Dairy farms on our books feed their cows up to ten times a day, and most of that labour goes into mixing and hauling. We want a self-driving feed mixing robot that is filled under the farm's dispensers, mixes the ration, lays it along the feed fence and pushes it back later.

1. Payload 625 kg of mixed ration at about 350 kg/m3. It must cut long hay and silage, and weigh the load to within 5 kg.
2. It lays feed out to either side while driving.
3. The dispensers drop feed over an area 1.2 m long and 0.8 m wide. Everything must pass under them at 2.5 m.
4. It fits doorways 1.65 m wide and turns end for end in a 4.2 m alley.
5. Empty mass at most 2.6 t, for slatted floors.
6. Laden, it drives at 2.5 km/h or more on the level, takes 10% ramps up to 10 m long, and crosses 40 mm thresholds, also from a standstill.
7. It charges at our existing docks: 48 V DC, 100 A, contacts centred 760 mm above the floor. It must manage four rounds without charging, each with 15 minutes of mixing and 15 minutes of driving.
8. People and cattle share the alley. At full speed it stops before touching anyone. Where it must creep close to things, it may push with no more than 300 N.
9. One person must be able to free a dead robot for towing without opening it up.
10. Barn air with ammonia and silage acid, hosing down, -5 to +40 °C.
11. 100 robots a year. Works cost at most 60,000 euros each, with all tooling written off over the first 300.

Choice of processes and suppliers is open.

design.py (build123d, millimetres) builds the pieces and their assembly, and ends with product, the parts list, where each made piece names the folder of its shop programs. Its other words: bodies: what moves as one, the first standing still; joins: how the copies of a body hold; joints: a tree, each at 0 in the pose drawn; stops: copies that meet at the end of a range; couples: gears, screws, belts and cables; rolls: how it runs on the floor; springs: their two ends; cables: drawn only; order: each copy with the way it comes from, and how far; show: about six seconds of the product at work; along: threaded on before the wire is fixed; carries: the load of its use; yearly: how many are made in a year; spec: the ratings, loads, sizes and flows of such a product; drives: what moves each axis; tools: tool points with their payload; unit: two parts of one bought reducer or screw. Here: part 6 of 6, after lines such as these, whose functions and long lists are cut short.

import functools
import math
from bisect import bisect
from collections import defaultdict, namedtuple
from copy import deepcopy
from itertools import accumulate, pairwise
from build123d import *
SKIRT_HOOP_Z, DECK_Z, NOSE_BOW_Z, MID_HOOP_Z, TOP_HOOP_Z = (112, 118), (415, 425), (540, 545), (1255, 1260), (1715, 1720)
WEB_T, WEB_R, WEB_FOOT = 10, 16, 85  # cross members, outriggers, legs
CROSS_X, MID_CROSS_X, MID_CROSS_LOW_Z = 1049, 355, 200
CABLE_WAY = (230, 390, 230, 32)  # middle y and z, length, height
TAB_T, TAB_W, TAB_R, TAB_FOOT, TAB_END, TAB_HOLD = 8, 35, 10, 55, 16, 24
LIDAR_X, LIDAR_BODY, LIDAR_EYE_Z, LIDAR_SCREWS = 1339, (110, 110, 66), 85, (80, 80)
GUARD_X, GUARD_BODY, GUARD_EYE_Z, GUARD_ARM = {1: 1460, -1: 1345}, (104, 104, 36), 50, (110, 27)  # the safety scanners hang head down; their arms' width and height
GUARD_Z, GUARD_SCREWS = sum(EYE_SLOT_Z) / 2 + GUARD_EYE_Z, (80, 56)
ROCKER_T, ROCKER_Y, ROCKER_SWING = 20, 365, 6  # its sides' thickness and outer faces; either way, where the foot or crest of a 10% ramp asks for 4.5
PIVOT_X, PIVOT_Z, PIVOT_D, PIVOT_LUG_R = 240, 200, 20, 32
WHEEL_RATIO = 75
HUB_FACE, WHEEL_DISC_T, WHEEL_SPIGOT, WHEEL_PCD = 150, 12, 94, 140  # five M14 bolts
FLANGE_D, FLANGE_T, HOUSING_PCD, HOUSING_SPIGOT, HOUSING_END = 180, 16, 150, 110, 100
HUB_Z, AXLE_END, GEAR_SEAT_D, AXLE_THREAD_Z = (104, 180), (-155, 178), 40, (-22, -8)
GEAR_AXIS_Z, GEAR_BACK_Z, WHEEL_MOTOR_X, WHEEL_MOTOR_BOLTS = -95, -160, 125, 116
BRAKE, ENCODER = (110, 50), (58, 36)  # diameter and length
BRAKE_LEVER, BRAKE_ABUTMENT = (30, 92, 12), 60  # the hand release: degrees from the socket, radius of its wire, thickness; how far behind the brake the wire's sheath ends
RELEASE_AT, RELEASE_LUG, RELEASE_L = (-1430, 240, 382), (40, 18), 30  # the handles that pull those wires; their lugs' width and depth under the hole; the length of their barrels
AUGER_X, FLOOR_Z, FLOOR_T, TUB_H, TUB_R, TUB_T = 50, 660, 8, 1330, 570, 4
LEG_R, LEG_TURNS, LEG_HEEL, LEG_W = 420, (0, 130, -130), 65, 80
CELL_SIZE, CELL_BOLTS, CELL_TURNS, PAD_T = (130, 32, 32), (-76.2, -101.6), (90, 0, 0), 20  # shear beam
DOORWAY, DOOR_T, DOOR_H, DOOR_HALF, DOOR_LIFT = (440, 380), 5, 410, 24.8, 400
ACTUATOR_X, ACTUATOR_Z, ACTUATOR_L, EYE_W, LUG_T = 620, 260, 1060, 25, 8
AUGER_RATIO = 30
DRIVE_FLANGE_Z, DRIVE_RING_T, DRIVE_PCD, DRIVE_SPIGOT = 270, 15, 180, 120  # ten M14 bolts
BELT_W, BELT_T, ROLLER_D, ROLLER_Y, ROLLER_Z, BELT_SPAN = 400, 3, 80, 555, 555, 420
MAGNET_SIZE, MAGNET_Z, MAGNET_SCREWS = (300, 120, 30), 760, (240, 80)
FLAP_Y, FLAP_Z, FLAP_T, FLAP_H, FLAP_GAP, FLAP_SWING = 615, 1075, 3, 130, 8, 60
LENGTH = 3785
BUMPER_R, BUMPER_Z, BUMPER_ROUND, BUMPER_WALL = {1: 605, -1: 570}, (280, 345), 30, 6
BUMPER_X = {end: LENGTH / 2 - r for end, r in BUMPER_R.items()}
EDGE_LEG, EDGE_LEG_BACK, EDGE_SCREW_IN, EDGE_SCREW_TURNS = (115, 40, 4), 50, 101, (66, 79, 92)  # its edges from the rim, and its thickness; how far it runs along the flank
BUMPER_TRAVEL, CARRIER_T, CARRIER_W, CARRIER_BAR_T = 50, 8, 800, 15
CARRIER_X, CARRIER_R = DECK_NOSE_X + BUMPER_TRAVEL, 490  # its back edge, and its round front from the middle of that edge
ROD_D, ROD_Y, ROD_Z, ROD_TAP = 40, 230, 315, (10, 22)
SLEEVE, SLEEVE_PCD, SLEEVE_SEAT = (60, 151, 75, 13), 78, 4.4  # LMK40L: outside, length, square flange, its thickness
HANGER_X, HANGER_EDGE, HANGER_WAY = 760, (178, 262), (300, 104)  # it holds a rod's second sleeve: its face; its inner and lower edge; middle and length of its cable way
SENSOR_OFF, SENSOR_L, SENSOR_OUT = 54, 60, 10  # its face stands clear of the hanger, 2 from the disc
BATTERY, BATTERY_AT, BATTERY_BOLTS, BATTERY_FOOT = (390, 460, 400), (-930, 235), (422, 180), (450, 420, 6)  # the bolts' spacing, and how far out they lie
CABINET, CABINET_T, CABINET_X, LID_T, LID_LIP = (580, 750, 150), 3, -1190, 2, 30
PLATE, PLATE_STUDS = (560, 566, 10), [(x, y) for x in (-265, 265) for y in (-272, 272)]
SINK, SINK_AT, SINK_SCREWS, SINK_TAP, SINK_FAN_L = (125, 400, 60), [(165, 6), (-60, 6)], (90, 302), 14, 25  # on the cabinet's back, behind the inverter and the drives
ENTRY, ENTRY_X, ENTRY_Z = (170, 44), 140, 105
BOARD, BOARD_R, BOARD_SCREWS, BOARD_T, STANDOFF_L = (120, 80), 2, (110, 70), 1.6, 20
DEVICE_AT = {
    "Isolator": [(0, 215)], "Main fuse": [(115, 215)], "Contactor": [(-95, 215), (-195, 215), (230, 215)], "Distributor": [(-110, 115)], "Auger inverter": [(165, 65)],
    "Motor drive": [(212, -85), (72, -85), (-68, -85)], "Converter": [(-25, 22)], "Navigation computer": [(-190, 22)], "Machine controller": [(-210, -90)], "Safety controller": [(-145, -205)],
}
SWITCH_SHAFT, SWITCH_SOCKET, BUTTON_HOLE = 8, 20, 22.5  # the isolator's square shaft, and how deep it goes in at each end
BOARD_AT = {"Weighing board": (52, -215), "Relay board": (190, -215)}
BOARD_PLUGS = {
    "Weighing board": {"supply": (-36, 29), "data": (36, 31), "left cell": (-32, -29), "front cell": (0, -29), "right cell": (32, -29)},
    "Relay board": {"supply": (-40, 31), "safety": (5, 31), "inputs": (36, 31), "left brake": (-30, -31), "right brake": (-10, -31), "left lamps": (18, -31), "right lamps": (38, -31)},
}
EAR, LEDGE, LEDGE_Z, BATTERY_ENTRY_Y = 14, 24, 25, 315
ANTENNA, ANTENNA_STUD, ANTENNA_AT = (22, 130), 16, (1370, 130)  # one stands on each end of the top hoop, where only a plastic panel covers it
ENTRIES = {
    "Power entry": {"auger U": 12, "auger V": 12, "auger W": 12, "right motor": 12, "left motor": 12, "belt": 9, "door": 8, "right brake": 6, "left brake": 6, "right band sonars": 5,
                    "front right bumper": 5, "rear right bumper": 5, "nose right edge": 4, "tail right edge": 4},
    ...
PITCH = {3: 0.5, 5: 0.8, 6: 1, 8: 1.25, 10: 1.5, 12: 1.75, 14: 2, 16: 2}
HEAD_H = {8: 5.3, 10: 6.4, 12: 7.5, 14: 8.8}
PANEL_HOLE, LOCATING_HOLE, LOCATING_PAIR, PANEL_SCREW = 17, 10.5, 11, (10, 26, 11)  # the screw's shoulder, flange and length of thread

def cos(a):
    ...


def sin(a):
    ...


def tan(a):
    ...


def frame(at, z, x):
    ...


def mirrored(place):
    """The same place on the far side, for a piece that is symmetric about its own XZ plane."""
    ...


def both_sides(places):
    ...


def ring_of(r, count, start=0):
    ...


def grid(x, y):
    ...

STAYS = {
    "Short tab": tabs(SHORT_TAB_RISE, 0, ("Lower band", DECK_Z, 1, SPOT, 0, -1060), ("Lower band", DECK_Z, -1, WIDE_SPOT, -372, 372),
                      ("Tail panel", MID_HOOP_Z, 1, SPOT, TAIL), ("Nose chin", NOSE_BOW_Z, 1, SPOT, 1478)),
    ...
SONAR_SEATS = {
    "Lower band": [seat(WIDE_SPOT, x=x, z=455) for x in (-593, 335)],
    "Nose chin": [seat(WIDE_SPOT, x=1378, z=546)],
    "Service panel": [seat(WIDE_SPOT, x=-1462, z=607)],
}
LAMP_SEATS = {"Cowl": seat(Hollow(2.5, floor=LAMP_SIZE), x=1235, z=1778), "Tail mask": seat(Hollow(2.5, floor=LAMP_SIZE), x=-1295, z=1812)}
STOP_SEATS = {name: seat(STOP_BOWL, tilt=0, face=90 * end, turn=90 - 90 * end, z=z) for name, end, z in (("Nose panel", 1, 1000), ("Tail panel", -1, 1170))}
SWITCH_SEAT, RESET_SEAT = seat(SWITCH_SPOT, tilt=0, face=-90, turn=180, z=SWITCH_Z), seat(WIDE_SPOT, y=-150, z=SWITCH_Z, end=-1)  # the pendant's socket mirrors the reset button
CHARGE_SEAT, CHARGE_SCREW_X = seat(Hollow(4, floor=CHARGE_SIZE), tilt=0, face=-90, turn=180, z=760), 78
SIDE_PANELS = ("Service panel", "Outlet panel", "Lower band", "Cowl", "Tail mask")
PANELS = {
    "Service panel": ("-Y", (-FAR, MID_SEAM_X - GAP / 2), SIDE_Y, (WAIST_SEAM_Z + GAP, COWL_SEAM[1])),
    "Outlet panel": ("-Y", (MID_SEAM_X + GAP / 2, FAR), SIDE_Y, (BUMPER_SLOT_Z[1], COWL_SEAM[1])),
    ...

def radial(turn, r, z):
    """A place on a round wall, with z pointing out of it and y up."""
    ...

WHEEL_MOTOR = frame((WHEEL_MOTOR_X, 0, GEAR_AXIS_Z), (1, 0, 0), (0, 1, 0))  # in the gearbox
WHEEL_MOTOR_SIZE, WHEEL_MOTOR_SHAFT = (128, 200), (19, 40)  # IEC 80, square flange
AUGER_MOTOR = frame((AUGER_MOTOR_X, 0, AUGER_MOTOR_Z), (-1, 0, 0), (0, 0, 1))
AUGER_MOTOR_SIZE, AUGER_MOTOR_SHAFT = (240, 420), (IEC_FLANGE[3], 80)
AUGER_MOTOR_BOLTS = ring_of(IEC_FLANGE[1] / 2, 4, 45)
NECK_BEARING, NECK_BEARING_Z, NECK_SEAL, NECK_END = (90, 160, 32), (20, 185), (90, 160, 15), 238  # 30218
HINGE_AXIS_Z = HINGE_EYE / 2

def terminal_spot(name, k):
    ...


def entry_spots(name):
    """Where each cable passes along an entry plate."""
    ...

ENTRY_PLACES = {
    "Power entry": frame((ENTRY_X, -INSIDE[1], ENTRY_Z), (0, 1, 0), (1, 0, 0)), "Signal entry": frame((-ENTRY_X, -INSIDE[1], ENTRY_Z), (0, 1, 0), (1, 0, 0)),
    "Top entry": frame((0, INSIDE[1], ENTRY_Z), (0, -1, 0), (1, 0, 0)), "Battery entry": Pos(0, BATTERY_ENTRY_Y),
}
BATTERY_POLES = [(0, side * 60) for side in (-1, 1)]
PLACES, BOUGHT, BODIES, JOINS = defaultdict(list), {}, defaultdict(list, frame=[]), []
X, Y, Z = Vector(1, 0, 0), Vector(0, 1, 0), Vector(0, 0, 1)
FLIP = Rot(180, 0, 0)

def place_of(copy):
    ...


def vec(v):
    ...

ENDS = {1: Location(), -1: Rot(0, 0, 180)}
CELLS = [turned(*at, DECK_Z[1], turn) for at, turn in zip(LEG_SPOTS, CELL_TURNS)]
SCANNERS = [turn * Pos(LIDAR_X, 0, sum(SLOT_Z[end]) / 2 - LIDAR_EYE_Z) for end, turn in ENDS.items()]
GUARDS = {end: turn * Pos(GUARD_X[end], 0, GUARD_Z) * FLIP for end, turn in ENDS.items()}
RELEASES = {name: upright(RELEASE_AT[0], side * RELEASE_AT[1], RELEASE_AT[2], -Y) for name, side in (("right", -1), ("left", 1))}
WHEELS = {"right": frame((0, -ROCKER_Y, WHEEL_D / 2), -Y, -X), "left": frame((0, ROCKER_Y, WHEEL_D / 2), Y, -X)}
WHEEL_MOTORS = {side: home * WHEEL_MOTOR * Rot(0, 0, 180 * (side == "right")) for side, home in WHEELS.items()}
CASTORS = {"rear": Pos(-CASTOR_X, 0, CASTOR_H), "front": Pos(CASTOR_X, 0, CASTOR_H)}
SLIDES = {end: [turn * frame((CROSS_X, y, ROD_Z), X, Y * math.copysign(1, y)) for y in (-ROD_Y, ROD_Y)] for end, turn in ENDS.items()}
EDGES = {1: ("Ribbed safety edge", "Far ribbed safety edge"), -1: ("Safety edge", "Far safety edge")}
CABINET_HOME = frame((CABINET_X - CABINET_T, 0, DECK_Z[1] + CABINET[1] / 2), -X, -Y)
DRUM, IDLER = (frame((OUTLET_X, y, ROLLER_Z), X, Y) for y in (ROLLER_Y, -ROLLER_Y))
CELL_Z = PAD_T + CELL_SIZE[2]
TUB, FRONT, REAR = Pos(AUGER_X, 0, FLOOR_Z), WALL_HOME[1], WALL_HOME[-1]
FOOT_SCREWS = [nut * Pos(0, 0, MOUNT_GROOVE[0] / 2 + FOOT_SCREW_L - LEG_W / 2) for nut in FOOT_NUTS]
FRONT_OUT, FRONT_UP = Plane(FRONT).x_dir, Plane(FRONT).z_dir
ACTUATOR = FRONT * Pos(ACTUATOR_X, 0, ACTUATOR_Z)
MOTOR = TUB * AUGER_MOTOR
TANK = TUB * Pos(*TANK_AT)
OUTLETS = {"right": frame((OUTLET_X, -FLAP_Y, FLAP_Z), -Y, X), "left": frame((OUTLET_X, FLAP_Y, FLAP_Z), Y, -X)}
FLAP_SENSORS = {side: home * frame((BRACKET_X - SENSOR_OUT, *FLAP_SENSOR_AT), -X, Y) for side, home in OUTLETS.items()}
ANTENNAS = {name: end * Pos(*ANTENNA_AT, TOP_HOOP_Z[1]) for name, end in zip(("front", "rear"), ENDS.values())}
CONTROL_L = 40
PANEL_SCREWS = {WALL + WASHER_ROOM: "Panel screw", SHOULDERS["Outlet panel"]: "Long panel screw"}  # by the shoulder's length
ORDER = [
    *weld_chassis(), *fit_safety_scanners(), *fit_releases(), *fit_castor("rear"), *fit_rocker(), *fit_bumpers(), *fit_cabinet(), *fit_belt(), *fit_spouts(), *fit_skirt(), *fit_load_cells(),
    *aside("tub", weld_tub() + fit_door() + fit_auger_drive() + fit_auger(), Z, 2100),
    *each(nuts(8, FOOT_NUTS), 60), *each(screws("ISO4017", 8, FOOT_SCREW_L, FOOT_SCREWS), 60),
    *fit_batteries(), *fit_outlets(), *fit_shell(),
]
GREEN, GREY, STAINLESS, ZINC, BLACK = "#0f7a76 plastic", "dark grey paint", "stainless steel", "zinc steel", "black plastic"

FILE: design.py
MADE = {
    ("ASA", GREEN): [*PANELS, *(f"Far {name.lower()}" for name in SIDE_PANELS)],
    ("structural steel S355", GREY): ["Deck", "Rail", "Middle member", "Pivot lug", "Cell pad", "Nose bow", "Middle hoop", "Top hoop", "Skirt bow", "Hub housing",
                                      "Rocker beam", "Rocker side", "Rocker rib", "Castor seat", "Pivot boss", "Sleeve hanger", "Release lug"],
    ("mild steel S235", GREY): ["Cross member", "Outrigger", "Castor pedestal", "Lower post", "Upper post", *STAYS, "Bolted short tab", "Bolted long tab",
                                "Nose mast", "Tail mast", "Scanner shelf", "Nose arm", "Tail arm", "Battery guide", "Battery catch", "Pusher backing"],
    ("structural steel S355", "black paint"): ["Bumper carrier", "Carrier bar"],
    ("mild steel S235", "light grey paint"): ["Cabinet", "Cabinet lid"],
    ("aluminium 5052-H32", "aluminium"): ["Mounting plate"],
    ("mild steel S235", ZINC): ["Hub washer", "Stop disc", "Stop collar"],
    ("steel C45", ZINC): ["Axle", "Hub"],
    ("alloy steel 42CrMo4", ZINC): ["Pivot pin"],
    ("hardened shaft steel", "chrome"): ["Bumper rod"],
    ("stainless steel 304", STAINLESS): [
        "Tub floor", "Front wall", "Rear wall", "Tub side", "Tub rim", "Gearbox ring", "Tub leg", "Tub foot", "Floor rib", "Leg gusset", "Door", "Guide spacer", "Door lug", "Wall lug", "Clevis pin", "Knife cheek", "Knife shim",
        "Chute cheek", "Front collar", "Rear collar", "Collar side", "Lifting lug", "Side board", "Spout",
        "Auger skirt", "Auger tube", "Drive ring", "First flight", "Second flight", "Third flight", "Top flight", "Lifting bar", "Auger cap", "Kicker", "Flight brace", "Knife holder",
        "Belt wall", "Belt side", "Belt bed", "Idler tube", "Idler cap", "Idler axle", "Idler spacer", "Take-up collar", "Take-up lug",
        "Flap strip", "Flap", "Flap vane", "Sensor bracket", "Curtain strip", "Right hand clamp", "Left hand clamp", "Pusher joint", "Bumper spring"],
    ("stainless steel 420", STAINLESS): ["Knife", "Counter knife"],
    ("acetal (POM)", "white plastic"): ["Door keeper", "Door slide", "Skirting", "Scraper"],
    ("PVC", "#35353b plastic"): ["Curtain"],
    ("HDPE", BLACK): ["Front bumper", "Rear bumper"],
    ("rubber NR", "black rubber"): ["Pusher blade"],
    ("FR4", "green plastic"): ["Weighing board", "Relay board"],
}


def thread(d, start, end, male=False, pitch=None):
    return {"male": male, "d": d, "pitch": pitch or PITCH[d], "from": vec(Vector(start)), "to": vec(Vector(end))}


def tapped(d, points, depth, place=Location()):
    return [thread(d, (place * Pos(*at)).position, (place * Pos(*at, -depth)).position) for at in points]


def unit(name, finish, grams, threads=None, material="steel"):
    """One bought unit; grams is given for each of its pieces."""
    for piece, mass in grams.items():
        BOUGHT[piece] = {"bought": name, "finish": finish, "material": material, "grams": mass, **({"threads": threads[piece]} if piece in (threads or {}) else {})}


unit("solid rubber drive wheel 400 x 120 on a steel disc, 1500 kg", "black rubber", {"Drive wheel": 28000})
unit("taper roller bearing 30210", "steel", {"Hub bearing cup": 190, "Hub bearing cone": 350})
unit("cassette seal 60 x 90 x 10, NBR", "black rubber", {"Hub seal": 90}, material="rubber NBR")  # one ring; its lips run on a sleeve of its own, which turns with the axle
unit("lock nut KM10, M50 x 1.5, self-locking", "steel", {"Shaft nut": 140}, {"Shaft nut": [thread(50, (0, 0, 0), (0, 0, 11), pitch=1.5)]})
unit("wedge-lock washer pair DIN 25201 M16", ZINC, {"Lock washer": 7})
unit("parallel key DIN 6885 A 14 x 9 x 70", "steel", {"Hub key": 66})
unit("parallel key DIN 6885 A 12 x 8 x 90", "steel", {"Gear key": 66})
unit("helical-bevel gearbox 75:1, 1050 Nm, hollow shaft 40", "blue paint", {"Wheel gearbox": 26000, "Wheel gear": 4800, "Wheel pinion": 200},
     {"Wheel gearbox": tapped(10, ring_of(HOUSING_PCD / 2, 6), 18, Pos(0, 0, -ROCKER_T)) + tapped(8, grid(WHEEL_MOTOR_BOLTS, WHEEL_MOTOR_BOLTS), 18, WHEEL_MOTOR)})

unit("traction motor 48 V 0.85 kW 3000 rpm, 15 Nm peak, with spring brake 24 V 10 Nm, cable release and safety encoder", "black paint", {"Wheel motor": 8500, "Wheel motor rotor": 3000, "Wheel brake": 2200, "Wheel encoder": 300})
unit("turn-to-lock T-handle M12 x 1 for a Bowden cable", "red plastic", {"Release handle": 60}, {"Release handle": [thread(12, (0, 0, 0), (0, 0, -RELEASE_L), True, 1)]})
unit("swivel castor 250 x 80, polyurethane, ball bearings, 1500 kg", ZINC, {"Castor plate": 2100, "Castor fork": 3900, "Castor wheel": 9500})
unit("flanged plain bearing 20 x 23 x 21.5, PTFE lined", "bronze", {"Pivot bush": 20}, material="bronze")
unit("shim ring DIN 988 20 x 28 x 2", "steel", {"Pivot shim": 5})
unit("square-flanged linear ball bearing LMK40L, sealed", "steel", {"Ball sleeve": 1700})
unit("inductive safety sensor M12 x 1, 24 V, range 4", "chrome", {"Bumper sensor": 40}, {"Bumper sensor": [thread(12, (0, 0, 0), (0, 0, -45), True, 1)]})
unit("inductive safety sensor M12 x 1, 24 V, range 4 on all metals", "chrome", {"Flap sensor": 40}, {"Flap sensor": [thread(12, (0, 0, 0), (0, 0, -45), True, 1)]})
for end, kind, grams in ((1, "ribbed safety edge", 1200), (-1, "safety edge", 1050)):
    for name, hand in zip(EDGES[end], ("right", "left")):
        unit(f"{kind} 8.2 kOhm, 55 deep, with end caps, on an aluminium carrier curved to R{BUMPER_R[end]}, {hand} hand", "black rubber", {name: grams}, material="aluminium")
unit("elastomer load mount 2 t for a shear beam, M12, captive", STAINLESS, {"Cell mount": 620}, {"Cell mount": [thread(12, (0, 0, 0), (0, 0, -20), True)]}, "stainless steel 304")
unit("shear beam load cell 2 t, 1000 ohm, IP68", STAINLESS, {"Load cell": 900}, {"Load cell": tapped(12, [(0, 0)], CELL_SIZE[2], Pos(0, 0, CELL_SIZE[2]))})
unit("right-angle planetary gearbox 30:1, 4000 Nm, with taper roller bearings 30218 in its neck", "blue paint",
     {"Auger gearbox": 82000, "Auger shaft": 42000, "Auger pinion": 2500, "Neck bearing": 2600, "Neck seal": 300},
     {"Auger gearbox": tapped(12, AUGER_MOTOR_BOLTS, 20, AUGER_MOTOR), "Auger shaft": tapped(14, ring_of(DRIVE_PCD / 2, 10, 18), DRIVE_FLANGE_Z - NECK_END - 4, Pos(0, 0, DRIVE_FLANGE_Z))})
unit("induction motor 48 V 7.5 kW 1500 rpm, IEC 132 B5, with encoder", "blue paint", {"Auger motor": 48000, "Auger motor rotor": 18000, "Auger encoder": 300})
unit("oil expansion tank 0.7 l with breather", "white plastic", {"Oil tank": 900}, {"Oil tank": [thread(16, (0, 0, 0), (0, 0, -30), True)]})
unit("linear actuator 48 V 3 kN, stroke 450, self-locking, with driver, force limit and position sensor, CAN", "aluminium", {"Actuator case": 4900, "Actuator rod": 1500})
unit("crowned drum motor 80 x 410, 48 V 0.37 kW, 190 rpm", STAINLESS, {"Drum": 3500, "Drum stator": 7500})
unit("endless conveyor belt 400 x 3, PVC", "black rubber", {"Belt": 3600}, material="rubber")
unit("plate magnet 300 x 120, stainless case", STAINLESS, {"Magnet": 6500}, {"Magnet": tapped(8, grid(*MAGNET_SCREWS), 16)})
unit("butt hinge 50 x 50", "blackened steel", {"Hinge leaf": 30, "Hinge swinging leaf": 25}, material="stainless steel 304")
unit("lithium-ion battery 48 V 200 Ah with management system, thermistors, 500 W heater and fuse", "black paint", {"Battery": 100000})
unit("battery isolator 500 A", "red plastic", {"Isolator": 650}, material="plastic")
unit("isolator shaft 8 x 8, cut to length", ZINC, {"Isolator shaft": 140})
unit("grommet 22.5 for 2 mm sheet, EPDM", "black rubber", {"Shaft grommet": 3}, material="rubber EPDM")
unit("door-coupling handle 22 mm for an isolator, lockable, with gasket", "red plastic", {"Isolator handle": 80}, {"Isolator handle": [thread(22, (0, 0, 0), (0, 0, -SWITCH_SOCKET), True, 1)]}, "plastic")
unit("self-adhesive closed-cell EPDM foam strip 15 x 6", "black rubber", {"Lid gasket": 35}, material="foam")
unit("grommet strip for 10 mm plate, EPDM", "black rubber", {"Web grommet": 25}, material="rubber EPDM")
unit("oblong grommet 104 x 32 for 10 mm plate, EPDM", "black rubber", {"Hanger grommet": 12}, material="rubber EPDM")
unit("grommet strip for 5 mm plate, EPDM", "black rubber", {"Hoop grommet": 15}, material="rubber EPDM")
unit("fuse block with fuses of 400, 125 and 20 A", BLACK, {"Main fuse": 200}, material="plastic")
unit("contactor 48 V 400 A, coil 24 V, with mirror contact and pre-charge", BLACK, {"Contactor": 900}, material="plastic")
unit("two-pole distributor 400 A with branch fuses", BLACK, {"Distributor": 900}, material="plastic")
unit("inverter 48 V 450 A peak, CAN", "aluminium", {"Auger inverter": 3800}, material="aluminium")
unit("motor drive 48 V 150 A peak, CAN, with safely limited speed", "aluminium", {"Motor drive": 800}, material="aluminium")
unit("DC/DC converter 48 V to 24 V 25 A, five fused outputs", "aluminium", {"Converter": 900}, material="aluminium")
unit("navigation computer 24 V 30 W with inertial sensor and wireless link", "black paint", {"Navigation computer": 1300}, material="aluminium")
unit("stub antenna 2.4 and 5 GHz, M12 x 1, IP67", BLACK, {"Antenna": 60}, {"Antenna": [thread(12, (0, 0, 0), (0, 0, -ANTENNA_STUD), True, 1)]}, "plastic")
unit("machine controller 24 V, two CAN ports", BLACK, {"Machine controller": 600}, material="plastic")
unit("two-channel safety controller 24 V with speed monitor, CAN", "yellow plastic", {"Safety controller": 950}, material="plastic")
unit("hollow-fin heat sink 125 x 60 x 400, 0.07 K/W, with two fans 24 V 3 W, IP68", "aluminium", {"Heat sink": 4000}, {"Heat sink": tapped(6, grid(*SINK_SCREWS), SINK_TAP)}, "aluminium")
unit("safety laser scanner 24 V 4 W, field 3 m, PL d", BLACK, {"Safety scanner": 700}, {"Safety scanner": tapped(5, grid(*GUARD_SCREWS), 12, FLIP)}, "aluminium")
for name, kind, finish in (("Reset button", "reset button 22 mm", "blue plastic"), ("Pendant socket", "socket 22 mm with cap, 12 poles, for a pendant", BLACK)):
    unit(kind, finish, {name: 40}, {name: [thread(22, (0, 0, 0), (0, 0, -CONTROL_L), True, 1)]}, "plastic")
for name in ENTRIES:
    unit(f"cable entry plate 170 x 44, {len(ENTRIES[name])} cables ({name.split()[0].lower()})", "black rubber", {name: 70}, material="TPE")
unit("navigation laser scanner 24 V 7 W", BLACK, {"Scanner": 1150}, {"Scanner": tapped(5, grid(*LIDAR_SCREWS), 12, FLIP)}, "aluminium")
unit("ultrasonic sensor M24 x 1.5, 24 V, on a bus", BLACK, {"Sonar": 60}, {"Sonar": [thread(24, (0, 0, 0), (0, 0, -45), True, 1.5)]}, "plastic")
for name, colour in (("Amber lamp", "#f08a24 plastic"), ("Red lamp", "#a3201c plastic")):
    unit(f"LED marker lamp 24 V 1 W, {name.split()[0].lower()}", colour, {name: 30}, {name: [thread(10, (0, 0, 0), (0, 0, -16), True)]}, "plastic")
unit("emergency stop button 22 mm, two contacts", "red plastic", {"Stop button": 70}, {"Stop button": [thread(22, (0, 0, 0), (0, 0, -45), True, 1)]}, "plastic")
unit("ring nut M22 x 1", BLACK, {"Button nut": 4}, {"Button nut": [thread(22, (0, 0, 0), (0, 0, 6), pitch=1)]}, "plastic")
unit("two-pole charging contact 48 V 100 A", BLACK, {"Charging contact": 450}, material="plastic")
unit("recessed grip 108 x 72", BLACK, {"Grip": 45}, material="plastic")
unit("cup washer 9.7 x 44, EPDM", "black rubber", {"Cup washer": 11}, material="rubber EPDM")
unit("washer 9.7 x 25 x 5, EPDM", "black rubber", {"Panel washer": 2.5}, material="rubber EPDM")
for grip, name in PANEL_SCREWS.items():
    unit(f"flanged shoulder screw M8, shoulder 10 x {grip:g}, stainless", STAINLESS, {name: 17}, {name: [thread(8, (0, 0, -grip), (0, 0, -grip - PANEL_SCREW[2]), True)]}, "stainless steel 304")

PIECES = {**{name: {"folder": name.lower().replace(" ", "_").replace("-", "_"), "material": material, "finish": finish} for (material, finish), names in MADE.items() for name in names}, **BOUGHT}
PIECES["Axle"]["threads"] = [thread(50, *((0, 0, z) for z in AXLE_THREAD_Z), True, 1.5)]
PIECES["Sleeve hanger"]["threads"] = [thread(12, *((ROD_Y + SENSOR_OFF, ROD_Z, z) for z in (0, WEB_T)), pitch=1)]


def hinge(name, place, base="frame", moves=None, **more):
    return {"name": name, "type": "hinge", "on": base, "moves": moves or name, "at": vec(place.position), "axis": vec(Plane(place).z_dir), **more}


def slide(name, place, way, travel):
    return {"name": name, "type": "slide", "on": "frame", "moves": name, "at": vec(place.position), "axis": vec(way), "range": [0, travel]}


def spot(place, *at):
    return vec((place * Pos(*at)).position)


JOINTS = [
    hinge("rocker", frame((PIVOT_X, 0, PIVOT_Z), -Y, X), range=[-ROCKER_SWING, ROCKER_SWING]),
    *(hinge(f"{side} wheel", frame(spot(home, 0, 0, HUB_FACE), Y, X), "rocker") for side, home in WHEELS.items()), *(hinge(f"{side} rotor", motor, "rocker") for side, motor in WHEEL_MOTORS.items()),
    hinge("rear fork", CASTORS["rear"]), hinge("front fork", CASTORS["front"], "rocker"),
    *(hinge(f"{end} castor wheel", place_of(BODIES[f"{end} castor wheel"][0]), f"{end} fork") for end in CASTORS),
    hinge("auger", TUB), hinge("auger rotor", MOTOR), slide("door", ACTUATOR, FRONT_UP, DOOR_LIFT), hinge("drum", DRUM), hinge("idler", IDLER),
    *(hinge(f"{side} flap", home * frame((0, 0, HINGE_AXIS_Z), -X, Y), range=[0, FLAP_SWING], holds_by="load") for side, home in OUTLETS.items()),
    *(slide(f"{name} bumper", ENDS[end] * Pos(CROSS_X, 0, ROD_Z), X * -end, BUMPER_TRAVEL) for end, name in ((1, "front"), (-1, "rear"))),
]


def cable(d, *corners, finish="black rubber", ends_on="frame", carried=2, bend=3.4):
    """Straight runs between corners, which are rounded to so many diameters. Its last points, so many as are carried, move with the body that it ends on."""
    points = [Vector(c) for c in corners]
    ways = [(b - a).normalized() for a, b in zip(points, points[1:])]
    bodies = ["frame"] * (len(points) - carried) + [ends_on] * carried
    through = [(bodies[0], points[0], ways[0])]
    for body, p, a, b in zip(bodies[1:], points[1:], ways, ways[1:]):
        cut = max(bend * d * tan(a.get_angle(b) / 2), 1.5)
        through += [(body, p - a * cut, a), (body, p + b * cut, b)] * (a.get_angle(b) > 0.5)
    through.append((ends_on, points[-1], ways[-1]))
    return {"d": d, "finish": finish, "through": [[body, vec(p), vec(way)] for body, p, way in through]}


def terminal(name, k, copy=0):
    """From a terminal out to the level at which the cabinet's wiring runs."""
    (x, y), (u, v), z = (BOARD_AT[name], BOARD_PLUGS[name][k], STANDOFF_L + BOARD_T) if name in BOARD_AT else (DEVICE_AT[name][copy], terminal_spot(name, k), PLATE[2] + LEDGE_Z)
    return [spot(CABINET_HOME, x + u, y + v, level) for level in (z, ENTRY_Z)]


def wire(d, start, end, finish="black rubber"):
    return cable(d, *terminal(*start), *terminal(*end)[::-1], finish=finish)


def lead(name, start, *onward, **more):
    """From a terminal out through the cable's hole. Those that leave by the floor run on under the deck, through the rear cross member."""
    entry = next(e for e in ENTRIES if name in ENTRIES[e])
    d, hole = ENTRIES[entry][name], CABINET_HOME * ENTRY_PLACES[entry] * Pos(entry_spots(entry)[name], 0)
    x, y, z = hole.position
    inside, way = spot(hole, 0, 0, ENTRY_Z if entry == "Battery entry" else 4 * d + 12), [(x + 66, y, z)]
    if entry == "Top entry":
        way = [(x, y, onward[0][2])]
    elif entry != "Battery entry":
        lane = y + math.copysign(70, y)
        way = [(x, y, min(CABLE_WAY[1], DECK_Z[0] - 4.3 * d)), (3.5 * d - 1170, lane, CABLE_WAY[1]), (-975, lane, CABLE_WAY[1])][:2 + (name != "rear guard")]
    return cable(d, *terminal(*start), inside, *way, *onward, **more)


def plug(place, *heights):
    return [spot(place, 0, 0, h) for h in heights]


def to_rocker(y, sag_z):
    """Through a rear hanger, and down into the slack loop that lets the rocker swing."""
    return [(-830, y, CABLE_WAY[1]), (-650, y, CABLE_WAY[1]), (-610, y, sag_z), (-500, y, sag_z)]


def socket(motor, start, size, lane, sag_z):
    """Along a lane beside the motor's middle, and down into a brake or encoder."""
    x, y, z = spot(motor, size[0] / 2 + 10, 0, start + size[1] / 2)
    return [*to_rocker(y + lane, sag_z), (x - 55, y, z + 26), (x, y, z + 26), (x, y, z)]


def brake_release(side, name):
    """The Bowden cable from a handle to its brake's abutment, and the bare wire on to the lever."""
    (turn, reach, t), tail = BRAKE_LEVER, WHEEL_MOTOR_SIZE[1] + BRAKE[1]
    lever, wire_start, sheath_end = (spot(WHEEL_MOTORS[name], reach * cos(turn), reach * sin(turn), tail + z) for z in (-t / 2, BRAKE_ABUTMENT - t / 2, BRAKE_ABUTMENT))
    lane = [(x, side * 335, RELEASE_AT[2]) for x in (-1150, -700)]
    return [cable(5, *plug(RELEASES[name], -RELEASE_L, -100), *lane, (-610, (lane[0][1] + lever[1]) / 2, 250), (-500, *lever[1:]), sheath_end, ends_on="rocker", bend=12),
            cable(2, wire_start, lever, finish=STAINLESS, ends_on="rocker")]


def on_deck(side, y):
    """Up through the well, and out onto the deck."""
    return [(-930, side * y, CABLE_WAY[1]), (-650, side * y, CABLE_WAY[1]), (-650, side * y, DECK_RUN_Z)]


def along_hoop(side, z):
    return [(x, side * y, z) for x, y in HOOP_RUN]


def sided(side, s):
    return s.place if side < 0 else mirrored(s.place)


def to_edge(end, side):
    """Out through the rail's window, and in a slack loop to a safety edge."""
    x, y, z = BUMPER_X[end] - EDGE_LEG_BACK, BUMPER_R[end] - EDGE_LEG[0] + 12, BUMPER_Z[0] - EDGE_LEG[2] / 2 - 0.2
    run = [(820, 335, CABLE_WAY[1]), (850, 335, 290), (870, 450, 290), (960, 460, 215), (1060, y, z - 20), (x - 60, y, z - 4), (x, y, z)]
    return [(-900, side * 335, CABLE_WAY[1]), *((end * x, side * y, z) for x, y, z in run)]


def to_guard(end):
    """Down past the bumper's rod, and along under the arm."""
    back = spot(GUARDS[end], -GUARD_BODY[0] / 2, 0, GUARD_BODY[2] / 2)
    return [(end * 1110, 135, CABLE_WAY[1] - 60), (end * 1110, 120, back[2]), (end * 1200, 0, back[2]), back]


def side_cables(side, name):
    k, motor = int(side > 0), WHEEL_MOTORS[name]
    box = spot(motor, 0.63 * WHEEL_MOTOR_SIZE[0], -18, 0.55 * WHEEL_MOTOR_SIZE[1])
    band, rear = [sided(side, s) for s in SONAR_SEATS["Lower band"]], sided(side, SONAR_SEATS["Service panel"][0])
    red, amber = (sided(side, LAMP_SEATS[panel]) for panel in ("Tail mask", "Cowl"))
    cell, tail, sensor_y = CELLS[2 - k] * Pos(13.4 - CELL_SIZE[0], 0, PAD_T + 16), WHEEL_MOTOR_SIZE[1], side * (ROD_Y + SENSOR_OFF)
    poles = [(BATTERY_AT[0] + x, side * BATTERY_AT[1] + y, DECK_Z[1] + BATTERY[2] + 20) for x, y in BATTERY_POLES][::-side]
    entry_z, sensor_x = CABINET_HOME.position.Z + BATTERY_ENTRY_Y, HANGER_X - WEB_T - SENSOR_OUT + SENSOR_L
    fans, control = spot(CABINET_HOME * Pos(*SINK_AT[k]), 0, SINK[1] / 2 + SINK_FAN_L, -CABINET_T - SINK[2] / 2), sided(side, RESET_SEAT)
    flap_tail = plug(FLAP_SENSORS[name], -SENSOR_L - 30, -SENSOR_L)
    return [
        lead(f"{name} minus", ("Distributor", 2 - k), (*poles[1][:2], entry_z), poles[1]),
        lead(f"{name} plus", ("Isolator", 2 - 2 * k), (*poles[0][:2], entry_z), poles[0], finish="red rubber"),
        lead(f"{name} motor", ("Motor drive", 1, k), *[(-925, 296, CABLE_WAY[1])] * k, *to_rocker(side * 296, 240), (-440, *box[1:]), box, finish="orange rubber", ends_on="rocker", carried=3),
        lead(f"{name} brake", ("Relay board", f"{name} brake"), *[(-935, 150, CABLE_WAY[1])] * k, *socket(motor, tail, BRAKE, 0, 250), ends_on="rocker", carried=4),
        lead(f"{name} encoder", ("Motor drive", 2, k), *[(-935, -150, CABLE_WAY[1])] * (1 - k), *socket(motor, tail + BRAKE[1], ENCODER, 10, 230), ends_on="rocker", carried=4),
        *brake_release(side, name),
        lead(f"{name} cell", ("Weighing board", f"{name} cell"), *on_deck(side, 148), spot(cell, -120, 0, 0), spot(cell, 0, 0, 0)),
        lead(f"rear {name} bumper", ("Safety controller", 5 + k), (-880, sensor_y, ROD_Z), (-sensor_x, sensor_y, ROD_Z)),
        lead(f"front {name} bumper", ("Safety controller", 7 + k), (-860, side * 325, CABLE_WAY[1]), (880, side * 325, CABLE_WAY[1]), (880, sensor_y, ROD_Z), (sensor_x, sensor_y, ROD_Z)),
        lead(f"{name} flap", ("Safety controller", 21 + k), *along_hoop(side, MID_HOOP_Z[1] + 36)[:1], *along_hoop(side, MID_HOOP_Z[1] + 16)[1:5],
             *((flap_tail[0][0], side * 500, z) for z in (MID_HOOP_Z[1] + 16, flap_tail[0][2])), *flap_tail),
        lead(f"tail {name} edge", ("Safety controller", 9 + k), *to_edge(-1, side), ends_on="rear bumper"),
        lead(f"nose {name} edge", ("Safety controller", 11 + k), *to_edge(1, side), ends_on="front bumper"),
        lead("pendant" if k else "reset", ("Safety controller", 15 + k), (*plug(control, -110)[0][:2], 1215), *plug(control, -110, -CONTROL_L)),
        wire(5, ("Safety controller", 18 + k), ("Motor drive", 4, k), "yellow rubber"),
        lead(f"{name} fans", ("Machine controller", 11 + k), (fans[0] + 33, fans[1], fans[2] + 50), (*fans[:2], fans[2] + 35), fans),
        lead(f"{name} band sonars", ("Machine controller", 4 + k), *on_deck(side, 156), *plug(band[0], -120, -56)),
        cable(5, *plug(band[0], -56, -100), *plug(band[1], -110, -56)),
        lead(f"{name} rear sonar", ("Machine controller", 6 + k), (*plug(rear, -100)[0][:2], 1215), *plug(rear, -100, -56)),
        lead(f"{name} lamps", ("Relay board", f"{name} lamps"), (*plug(red, -70)[0][:2], 1745), *plug(red, -70, -16)),
        cable(5, *plug(red, -16, -60), *along_hoop(side, TOP_HOOP_Z[1] + TAB_T + 4)[1:-1], *plug(amber, -70, -16)),
    ]


DECK_RUN_Z = DECK_Z[1] + 28
HOOP_RUN = [(-1190, 400), (-1110, 515), (-800, 605), (-400, 626), (480, 626), (900, 580), (1120, 470), (1190, 380)]
CHIN_SONARS = both_sides([SONAR_SEATS["Nose chin"][0].place])
AUGER_BOX = spot(MOTOR, 0.63 * AUGER_MOTOR_SIZE[0], 0, 0.55 * AUGER_MOTOR_SIZE[1])
AUGER_SOCKET = spot(MOTOR, ENCODER[0] / 2 + 10, 0, AUGER_MOTOR_SIZE[1] + ENCODER[1] / 2)
# Rails:  48 V: batteries (each with its own fuse, heater and management, which lets no charge in below 5 C; 50 mm2), isolator, 400 A fuse, two contactors in series, distributor; 70 mm2.
#         All motors at rated load draw 265 A from a low battery; the fuse bears 610 A for a minute. While the wheels draw their peak, 240 A, the auger is held to 370.
#         Charging, 100 A: contact, third contactor, 125 A fuse; its minus goes to the distributor; 25 mm2. The contact is dead until that contactor closes.
#         24 V, 25 A: the converter, on a 20 A fuse ahead of the contactors; a fused output each for computer, two controllers and two boards.
# Auger motor (180 A, 450 A peak) and encoder: inverter, fed with 50 mm2; "auger U, V, W" of 35 mm2 and "auger encoder".
# Wheel motors (22 A, 120 A peak) and encoders: drives 1 and 2; "motor" and "encoder" of each side. Drum motor (10 A): drive 3; "belt".
# Door actuator (5 A): its own driver, fed from the distributor; "door". It reports its place and force to the machine controller; "door bus".
# Brakes (1 A each) and lamps: relay board; "brake", "lamps". Load cells: weighing board; "cell". Sonars and fans: machine controller; "sonar", "fans".
# Navigation scanners and both antennas: computer; "scanner", "antenna" (coax). Drives, computer and controllers share one CAN bus; door and weighing board hang on a second.
# Safety controller: stop buttons, bumper sensors, safety edges, flap sensors, safety scanners, reset button and pendant; "stop", "bumper", "edge", "flap", "guard", "reset", "pendant".
#         It drops both contactors and both brake relays, reads their contacts back, and has the wheels' safe speed from drives 1 and 2.
#         Feed swings a flap less than 10 degrees; one that is lifted past 15 stops auger, belt and door. The door opens only while the robot travels.
#         At 0.84 m/s a scanner's field reaches 600 past the bumper; 0.1 s and a ramp of 1 m/s2 take 440, the brakes alone (0.15 s, 2.25 m/s2) 285, and down a 10% slope (1.4 m/s2) 380.
#         In any turn, and with a field muted for docking, no point of the outline may move faster than 0.1 m/s. The brakes then stop it in 19 on that slope:
#         with the way to the switching point, 21 of a bumper's 50 and 27 of an edge's 43.
#         With a bumper pressed, the reset button or the pendant lets it creep away from that end only.
#         A dead robot is towed by the eye in its tail, with the two handles beside it pulled and locked. Before each round the drives test the shut brakes, so that it can't start with one released.
# There is no mains. The devices lose 500 W at rated load, and the two sinks hold the mounting plate 22 K over the air. An earth strap bridges each load cell and its mount.
# A cable without a pole in its name holds both poles, or all the cores of its unit; its plugs and ties are left out
CABLES = [
    *side_cables(-1, "right"), *side_cables(1, "left"),
    *(wire(16, a, b, "red rubber") for a, b in ((("Isolator", 1), ("Main fuse", 3)), (("Main fuse", 0), ("Contactor", 0, 0)), (("Contactor", 1, 0), ("Contactor", 0, 1)), (("Contactor", 1, 1), ("Distributor", 10)))),
    wire(10, ("Contactor", 1, 2), ("Main fuse", 2), "red rubber"), wire(14, ("Distributor", 4), ("Auger inverter", 0), "red rubber"), wire(14, ("Distributor", 5), ("Auger inverter", 1)),
    *(wire(12, ("Distributor", 6 + k), ("Motor drive", 0, k)) for k in range(3)),
    wire(5, ("Main fuse", 1), ("Converter", 0), "red rubber"), wire(5, ("Distributor", 9), ("Converter", 1)),
    *(wire(6, ("Converter", k + 2), end) for k, end in enumerate((("Navigation computer", 0), ("Machine controller", 0), ("Safety controller", 2), ("Weighing board", "supply"), ("Relay board", "supply")))),
    wire(5, ("Safety controller", 0), ("Contactor", 2, 0)), wire(5, ("Safety controller", 1), ("Contactor", 2, 1)), wire(5, ("Machine controller", 9), ("Contactor", 2, 2)),
    wire(5, ("Machine controller", 2), ("Weighing board", "data")), wire(6, ("Machine controller", 3), ("Relay board", "inputs")), wire(5, ("Safety controller", 20), ("Relay board", "safety"), "yellow rubber"),
    *(wire(5, a, b, "purple rubber") for a, b in pairwise((("Navigation computer", 3), ("Machine controller", 1), ("Safety controller", 17), *(("Motor drive", 3, k) for k in (2, 1, 0)), ("Auger inverter", 6)))),
    *(lead(f"auger {phase}", ("Auger inverter", 2 + k), *((-622, -130 - 14 * k, z) for z in (CABLE_WAY[1], AUGER_BOX[2])), *((x, 18 * (1 - k), AUGER_BOX[2]) for x in (-490, AUGER_BOX[0])), finish="orange rubber")
      for k, phase in enumerate("UVW")),
    lead("auger encoder", ("Auger inverter", 5), *on_deck(1, 132), (*AUGER_SOCKET[:2], DECK_RUN_Z), AUGER_SOCKET),
    lead("front cell", ("Weighing board", "front cell"), *on_deck(1, 140), (-650, -215, DECK_RUN_Z), spot(CELLS[0], -215, 0, PAD_T + 16), spot(CELLS[0], 13.4 - CELL_SIZE[0], 0, PAD_T + 16)),
    lead("belt", ("Motor drive", 1, 2), *on_deck(-1, 130), (-650, 230, DECK_RUN_Z), (330, 230, DECK_RUN_Z), *plug(DRUM, -BELT_SPAN / 2 - 90, -BELT_SPAN / 2 - 14), finish="orange rubber"),
    *(lead(name, start, *way, (-650, 260, DECK_RUN_Z + up), (420, 260, DECK_RUN_Z + up), (545, 410, 512 + up), *(spot(FRONT * radial(turn, 615, z), 0, 0, 0) for z in (260, ACTUATOR_Z + ACTUATOR_L - 88 + up)),
           *(spot(ACTUATOR, 0, y, ACTUATOR_L - 88 + up) for y in (190, 110)))
      for name, start, way, up, turn in (("door", ("Distributor", 0), on_deck(-1, 140), 8, 40), ("door bus", ("Machine controller", 10), on_deck(1, 124), 17, 41))),
    *(lead(f"charge {pole}", start, (-1425, 50 + y, 1236), (-1425, 50 + y, 900), *plug(Pos(0, y) * CHARGE_SEAT.place, -110, 0), finish=finish)
      for pole, start, y, finish in (("plus", ("Contactor", 0, 2), -5.5, "red rubber"), ("minus", ("Distributor", 3), 5.5, "black rubber"))),
    *(cable(4, *plug(screw, HEAD_H[8], 40), *[spot(cell, -30, math.copysign(90, turn), CELL_Z + 45)] * bool(turn), *plug(cell * Pos(CELL_BOLTS[1], 0), *[CELL_Z + 45] * bool(turn), CELL_Z + HEAD_H[12]), finish="green rubber")
      for screw, cell, turn in zip(FOOT_SCREWS, CELLS, LEG_TURNS)),  # earth straps
    lead("front guard", ("Safety controller", 13), (-860, 316, CABLE_WAY[1]), (1110, 316, CABLE_WAY[1]), (1110, 150, CABLE_WAY[1]), *to_guard(1)),
    lead("rear guard", ("Safety controller", 14), *to_guard(-1)),
    lead("rear stop", ("Safety controller", 3), (-1392, -20, 1225), *plug(STOP_SEATS["Tail panel"].place, -120, -45)),
    lead("front stop", ("Safety controller", 4), *along_hoop(1, MID_HOOP_Z[1] + 28)[:1], *along_hoop(1, MID_HOOP_Z[1] + 8)[1:], (1298, 30, 1290), (1298, 0, 1000), *plug(STOP_SEATS["Nose panel"].place, -45)),
    lead("front sonars", ("Machine controller", 8), *along_hoop(-1, MID_HOOP_Z[1] + 28)[:1], *along_hoop(-1, MID_HOOP_Z[1] + 8)[1:], (1298, -40, 1290), (1298, -40, 700), (*plug(CHIN_SONARS[0], -85)[0][:2], 620),
         *plug(CHIN_SONARS[0], -85, -56)),
    cable(5, *plug(CHIN_SONARS[0], -56, -95), *((*plug(sonar, -95)[0][:2], 590) for sonar in CHIN_SONARS), *plug(CHIN_SONARS[1], -95, -56)),
    lead("rear scanner", ("Navigation computer", 1), (-1240, -120, 1790), spot(SCANNERS[1], -110, 120, 35), spot(SCANNERS[1], -110, 0, 35), spot(SCANNERS[1], -LIDAR_BODY[0] / 2, 0, 35)),
    lead("front scanner", ("Navigation computer", 2), *along_hoop(1, TOP_HOOP_Z[1] + 40)[:1], *along_hoop(1, TOP_HOOP_Z[1] + 20)[1:], (1240, 130, 1760), spot(SCANNERS[0], -110, 120, 35), spot(SCANNERS[0], -110, 0, 35),
         spot(SCANNERS[0], -LIDAR_BODY[0] / 2, 0, 35)),
    lead("rear antenna", ("Navigation computer", 4), *plug(ANTENNAS["rear"], -70, -ANTENNA_STUD)),
    lead("front antenna", ("Navigation computer", 5), *along_hoop(1, MID_HOOP_Z[1] + 44)[:1], *along_hoop(1, MID_HOOP_Z[1] + 24)[1:], (*ANTENNA_AT, MID_HOOP_Z[1] + 24), *plug(ANTENNAS["front"], -ANTENNA_STUD)),
    cable(12, spot(TANK, 0, 0, -30), spot(TANK, 0, 0, -100), spot(TUB, 240, 200, -100), spot(TUB, 145 * cos(40), 145 * sin(40), -100)),  # oil hose
]
product = {
    "name": "Autonomous feed mixing robot",
    "yearly": 100,
    "pieces": PIECES,
    "bodies": dict(BODIES),
    "joins": JOINS,
    "joints": JOINTS,
    "stops": [
        {"joint": "rocker", "at": -ROCKER_SWING, "between": ["Rocker side-1", "Deck-1"]}, {"joint": "rocker", "at": ROCKER_SWING, "between": ["Rocker rib-1", "Deck-1"]},
        {"joint": "door", "at": 0, "between": ["Door-1", "Tub floor-1"]}, {"joint": "door", "at": DOOR_LIFT, "between": ["Door-1", "Guide spacer-1"]},
        *({"joint": f"{name} bumper", "at": 0, "between": [f"Stop collar-{2 * k - 1}", f"Sleeve hanger-{2 * k - 1}"]} for k, name in ((1, "front"), (2, "rear"))),
        *({"joint": f"{name} bumper", "at": BUMPER_TRAVEL, "between": [f"Carrier bar-{k}", "Rail-1"]} for k, name in ((1, "front"), (2, "rear"))),
        *({"joint": f"{side} flap", "at": 0, "between": [f"Curtain-{k + 1}", "Belt wall-1"]} for k, side in enumerate(OUTLETS)),  # it has no stop at the top, and falls back by its weight
    ],
    "couples": [
        *({"follows": f"{side} rotor", "drive": f"{side} wheel", "ratio": WHEEL_RATIO * (-1) ** k, "between": [f"Wheel pinion-{k + 1}", f"Wheel gear-{k + 1}"], "unit": True} for k, side in enumerate(WHEELS)),
        {"follows": "auger rotor", "drive": "auger", "ratio": AUGER_RATIO, "between": ["Auger pinion-1", "Auger shaft-1"], "unit": True},
        {"follows": "idler", "drive": "drum", "between": ["Idler tube-1", "Drum-1"], "belt": "Belt-1"},
    ],
    "drives": [
        *({"joint": f"{side} wheel", "by": [f"Wheel motor-{k + 1}", f"Wheel motor rotor-{k + 1}"], "rated": 190, "peak": 1050, "speed": 240, "brake": True} for k, side in enumerate(WHEELS)),
        {"joint": "auger", "by": ["Auger motor-1", "Auger motor rotor-1"], "rated": 1350, "peak": 3000, "speed": 360},  # full torque up to 50 rpm; it empties at 60 with less
        {"joint": "door", "by": ["Actuator case-1", "Actuator rod-1"], "rated": 3000, "peak": 3000, "speed": 30, "brake": True},
        {"joint": "drum", "by": ["Drum stator-1", "Drum-1"], "rated": 17, "peak": 40, "speed": 1140},
    ],
    "rolls": {"along": [1, 0, 0], "driven_by": "right wheel",  # both wheels are driven, and steer by their difference
              "wheels": [["right wheel", "Drive wheel-1"], ["left wheel", "Drive wheel-2"], ["rear castor wheel", "Castor wheel-1"], ["front castor wheel", "Castor wheel-2"]]},
    "springs": [
        *({"copy": f"Bumper spring-{2 * k + j + 1}", "from": ["frame", spot(s, 0, 0, SLEEVE[1])], "to": [f"{name} bumper", spot(s, 0, 0, CARRIER_X - CROSS_X)]}
          for k, (end, name) in enumerate(((1, "front"), (-1, "rear"))) for j, s in enumerate(SLIDES[end])),
    ],
    "cables": CABLES,
    "tools": [{"on": "Tub floor-1", "at": [AUGER_X, 0, FLOOR_Z + TUB_H / 2], "payload_kg": 625}],
    "carries": [{"on": ["Tub floor-1"], "newtons": 6130}],
    "order": ORDER,
    "show": [
        {"move": {"auger": -360}, "seconds": 1.5, "steady": True},
        {"move": {"auger": -600, "door": DOOR_LIFT, "drum": 360}, "seconds": 1},
        {"move": {"right wheel": 360, "auger": -1200, "drum": 2520, "right flap": 12}, "seconds": 2.5, "steady": True},
        {"move": {"auger": -1440, "door": 0, "right flap": 0}, "seconds": 1},
    ],
    "spec": {"size": [LENGTH, 1470, 2180], "grams": 2380000, "volts": 48, "watts": 9600,
             "loads": [{"joint": "auger", "newton_metres": 3000}, {"joint": "door", "newtons": 3000}, *({"joint": f"{side} wheel", "newton_metres": 1050} for side in WHEELS)]},
}
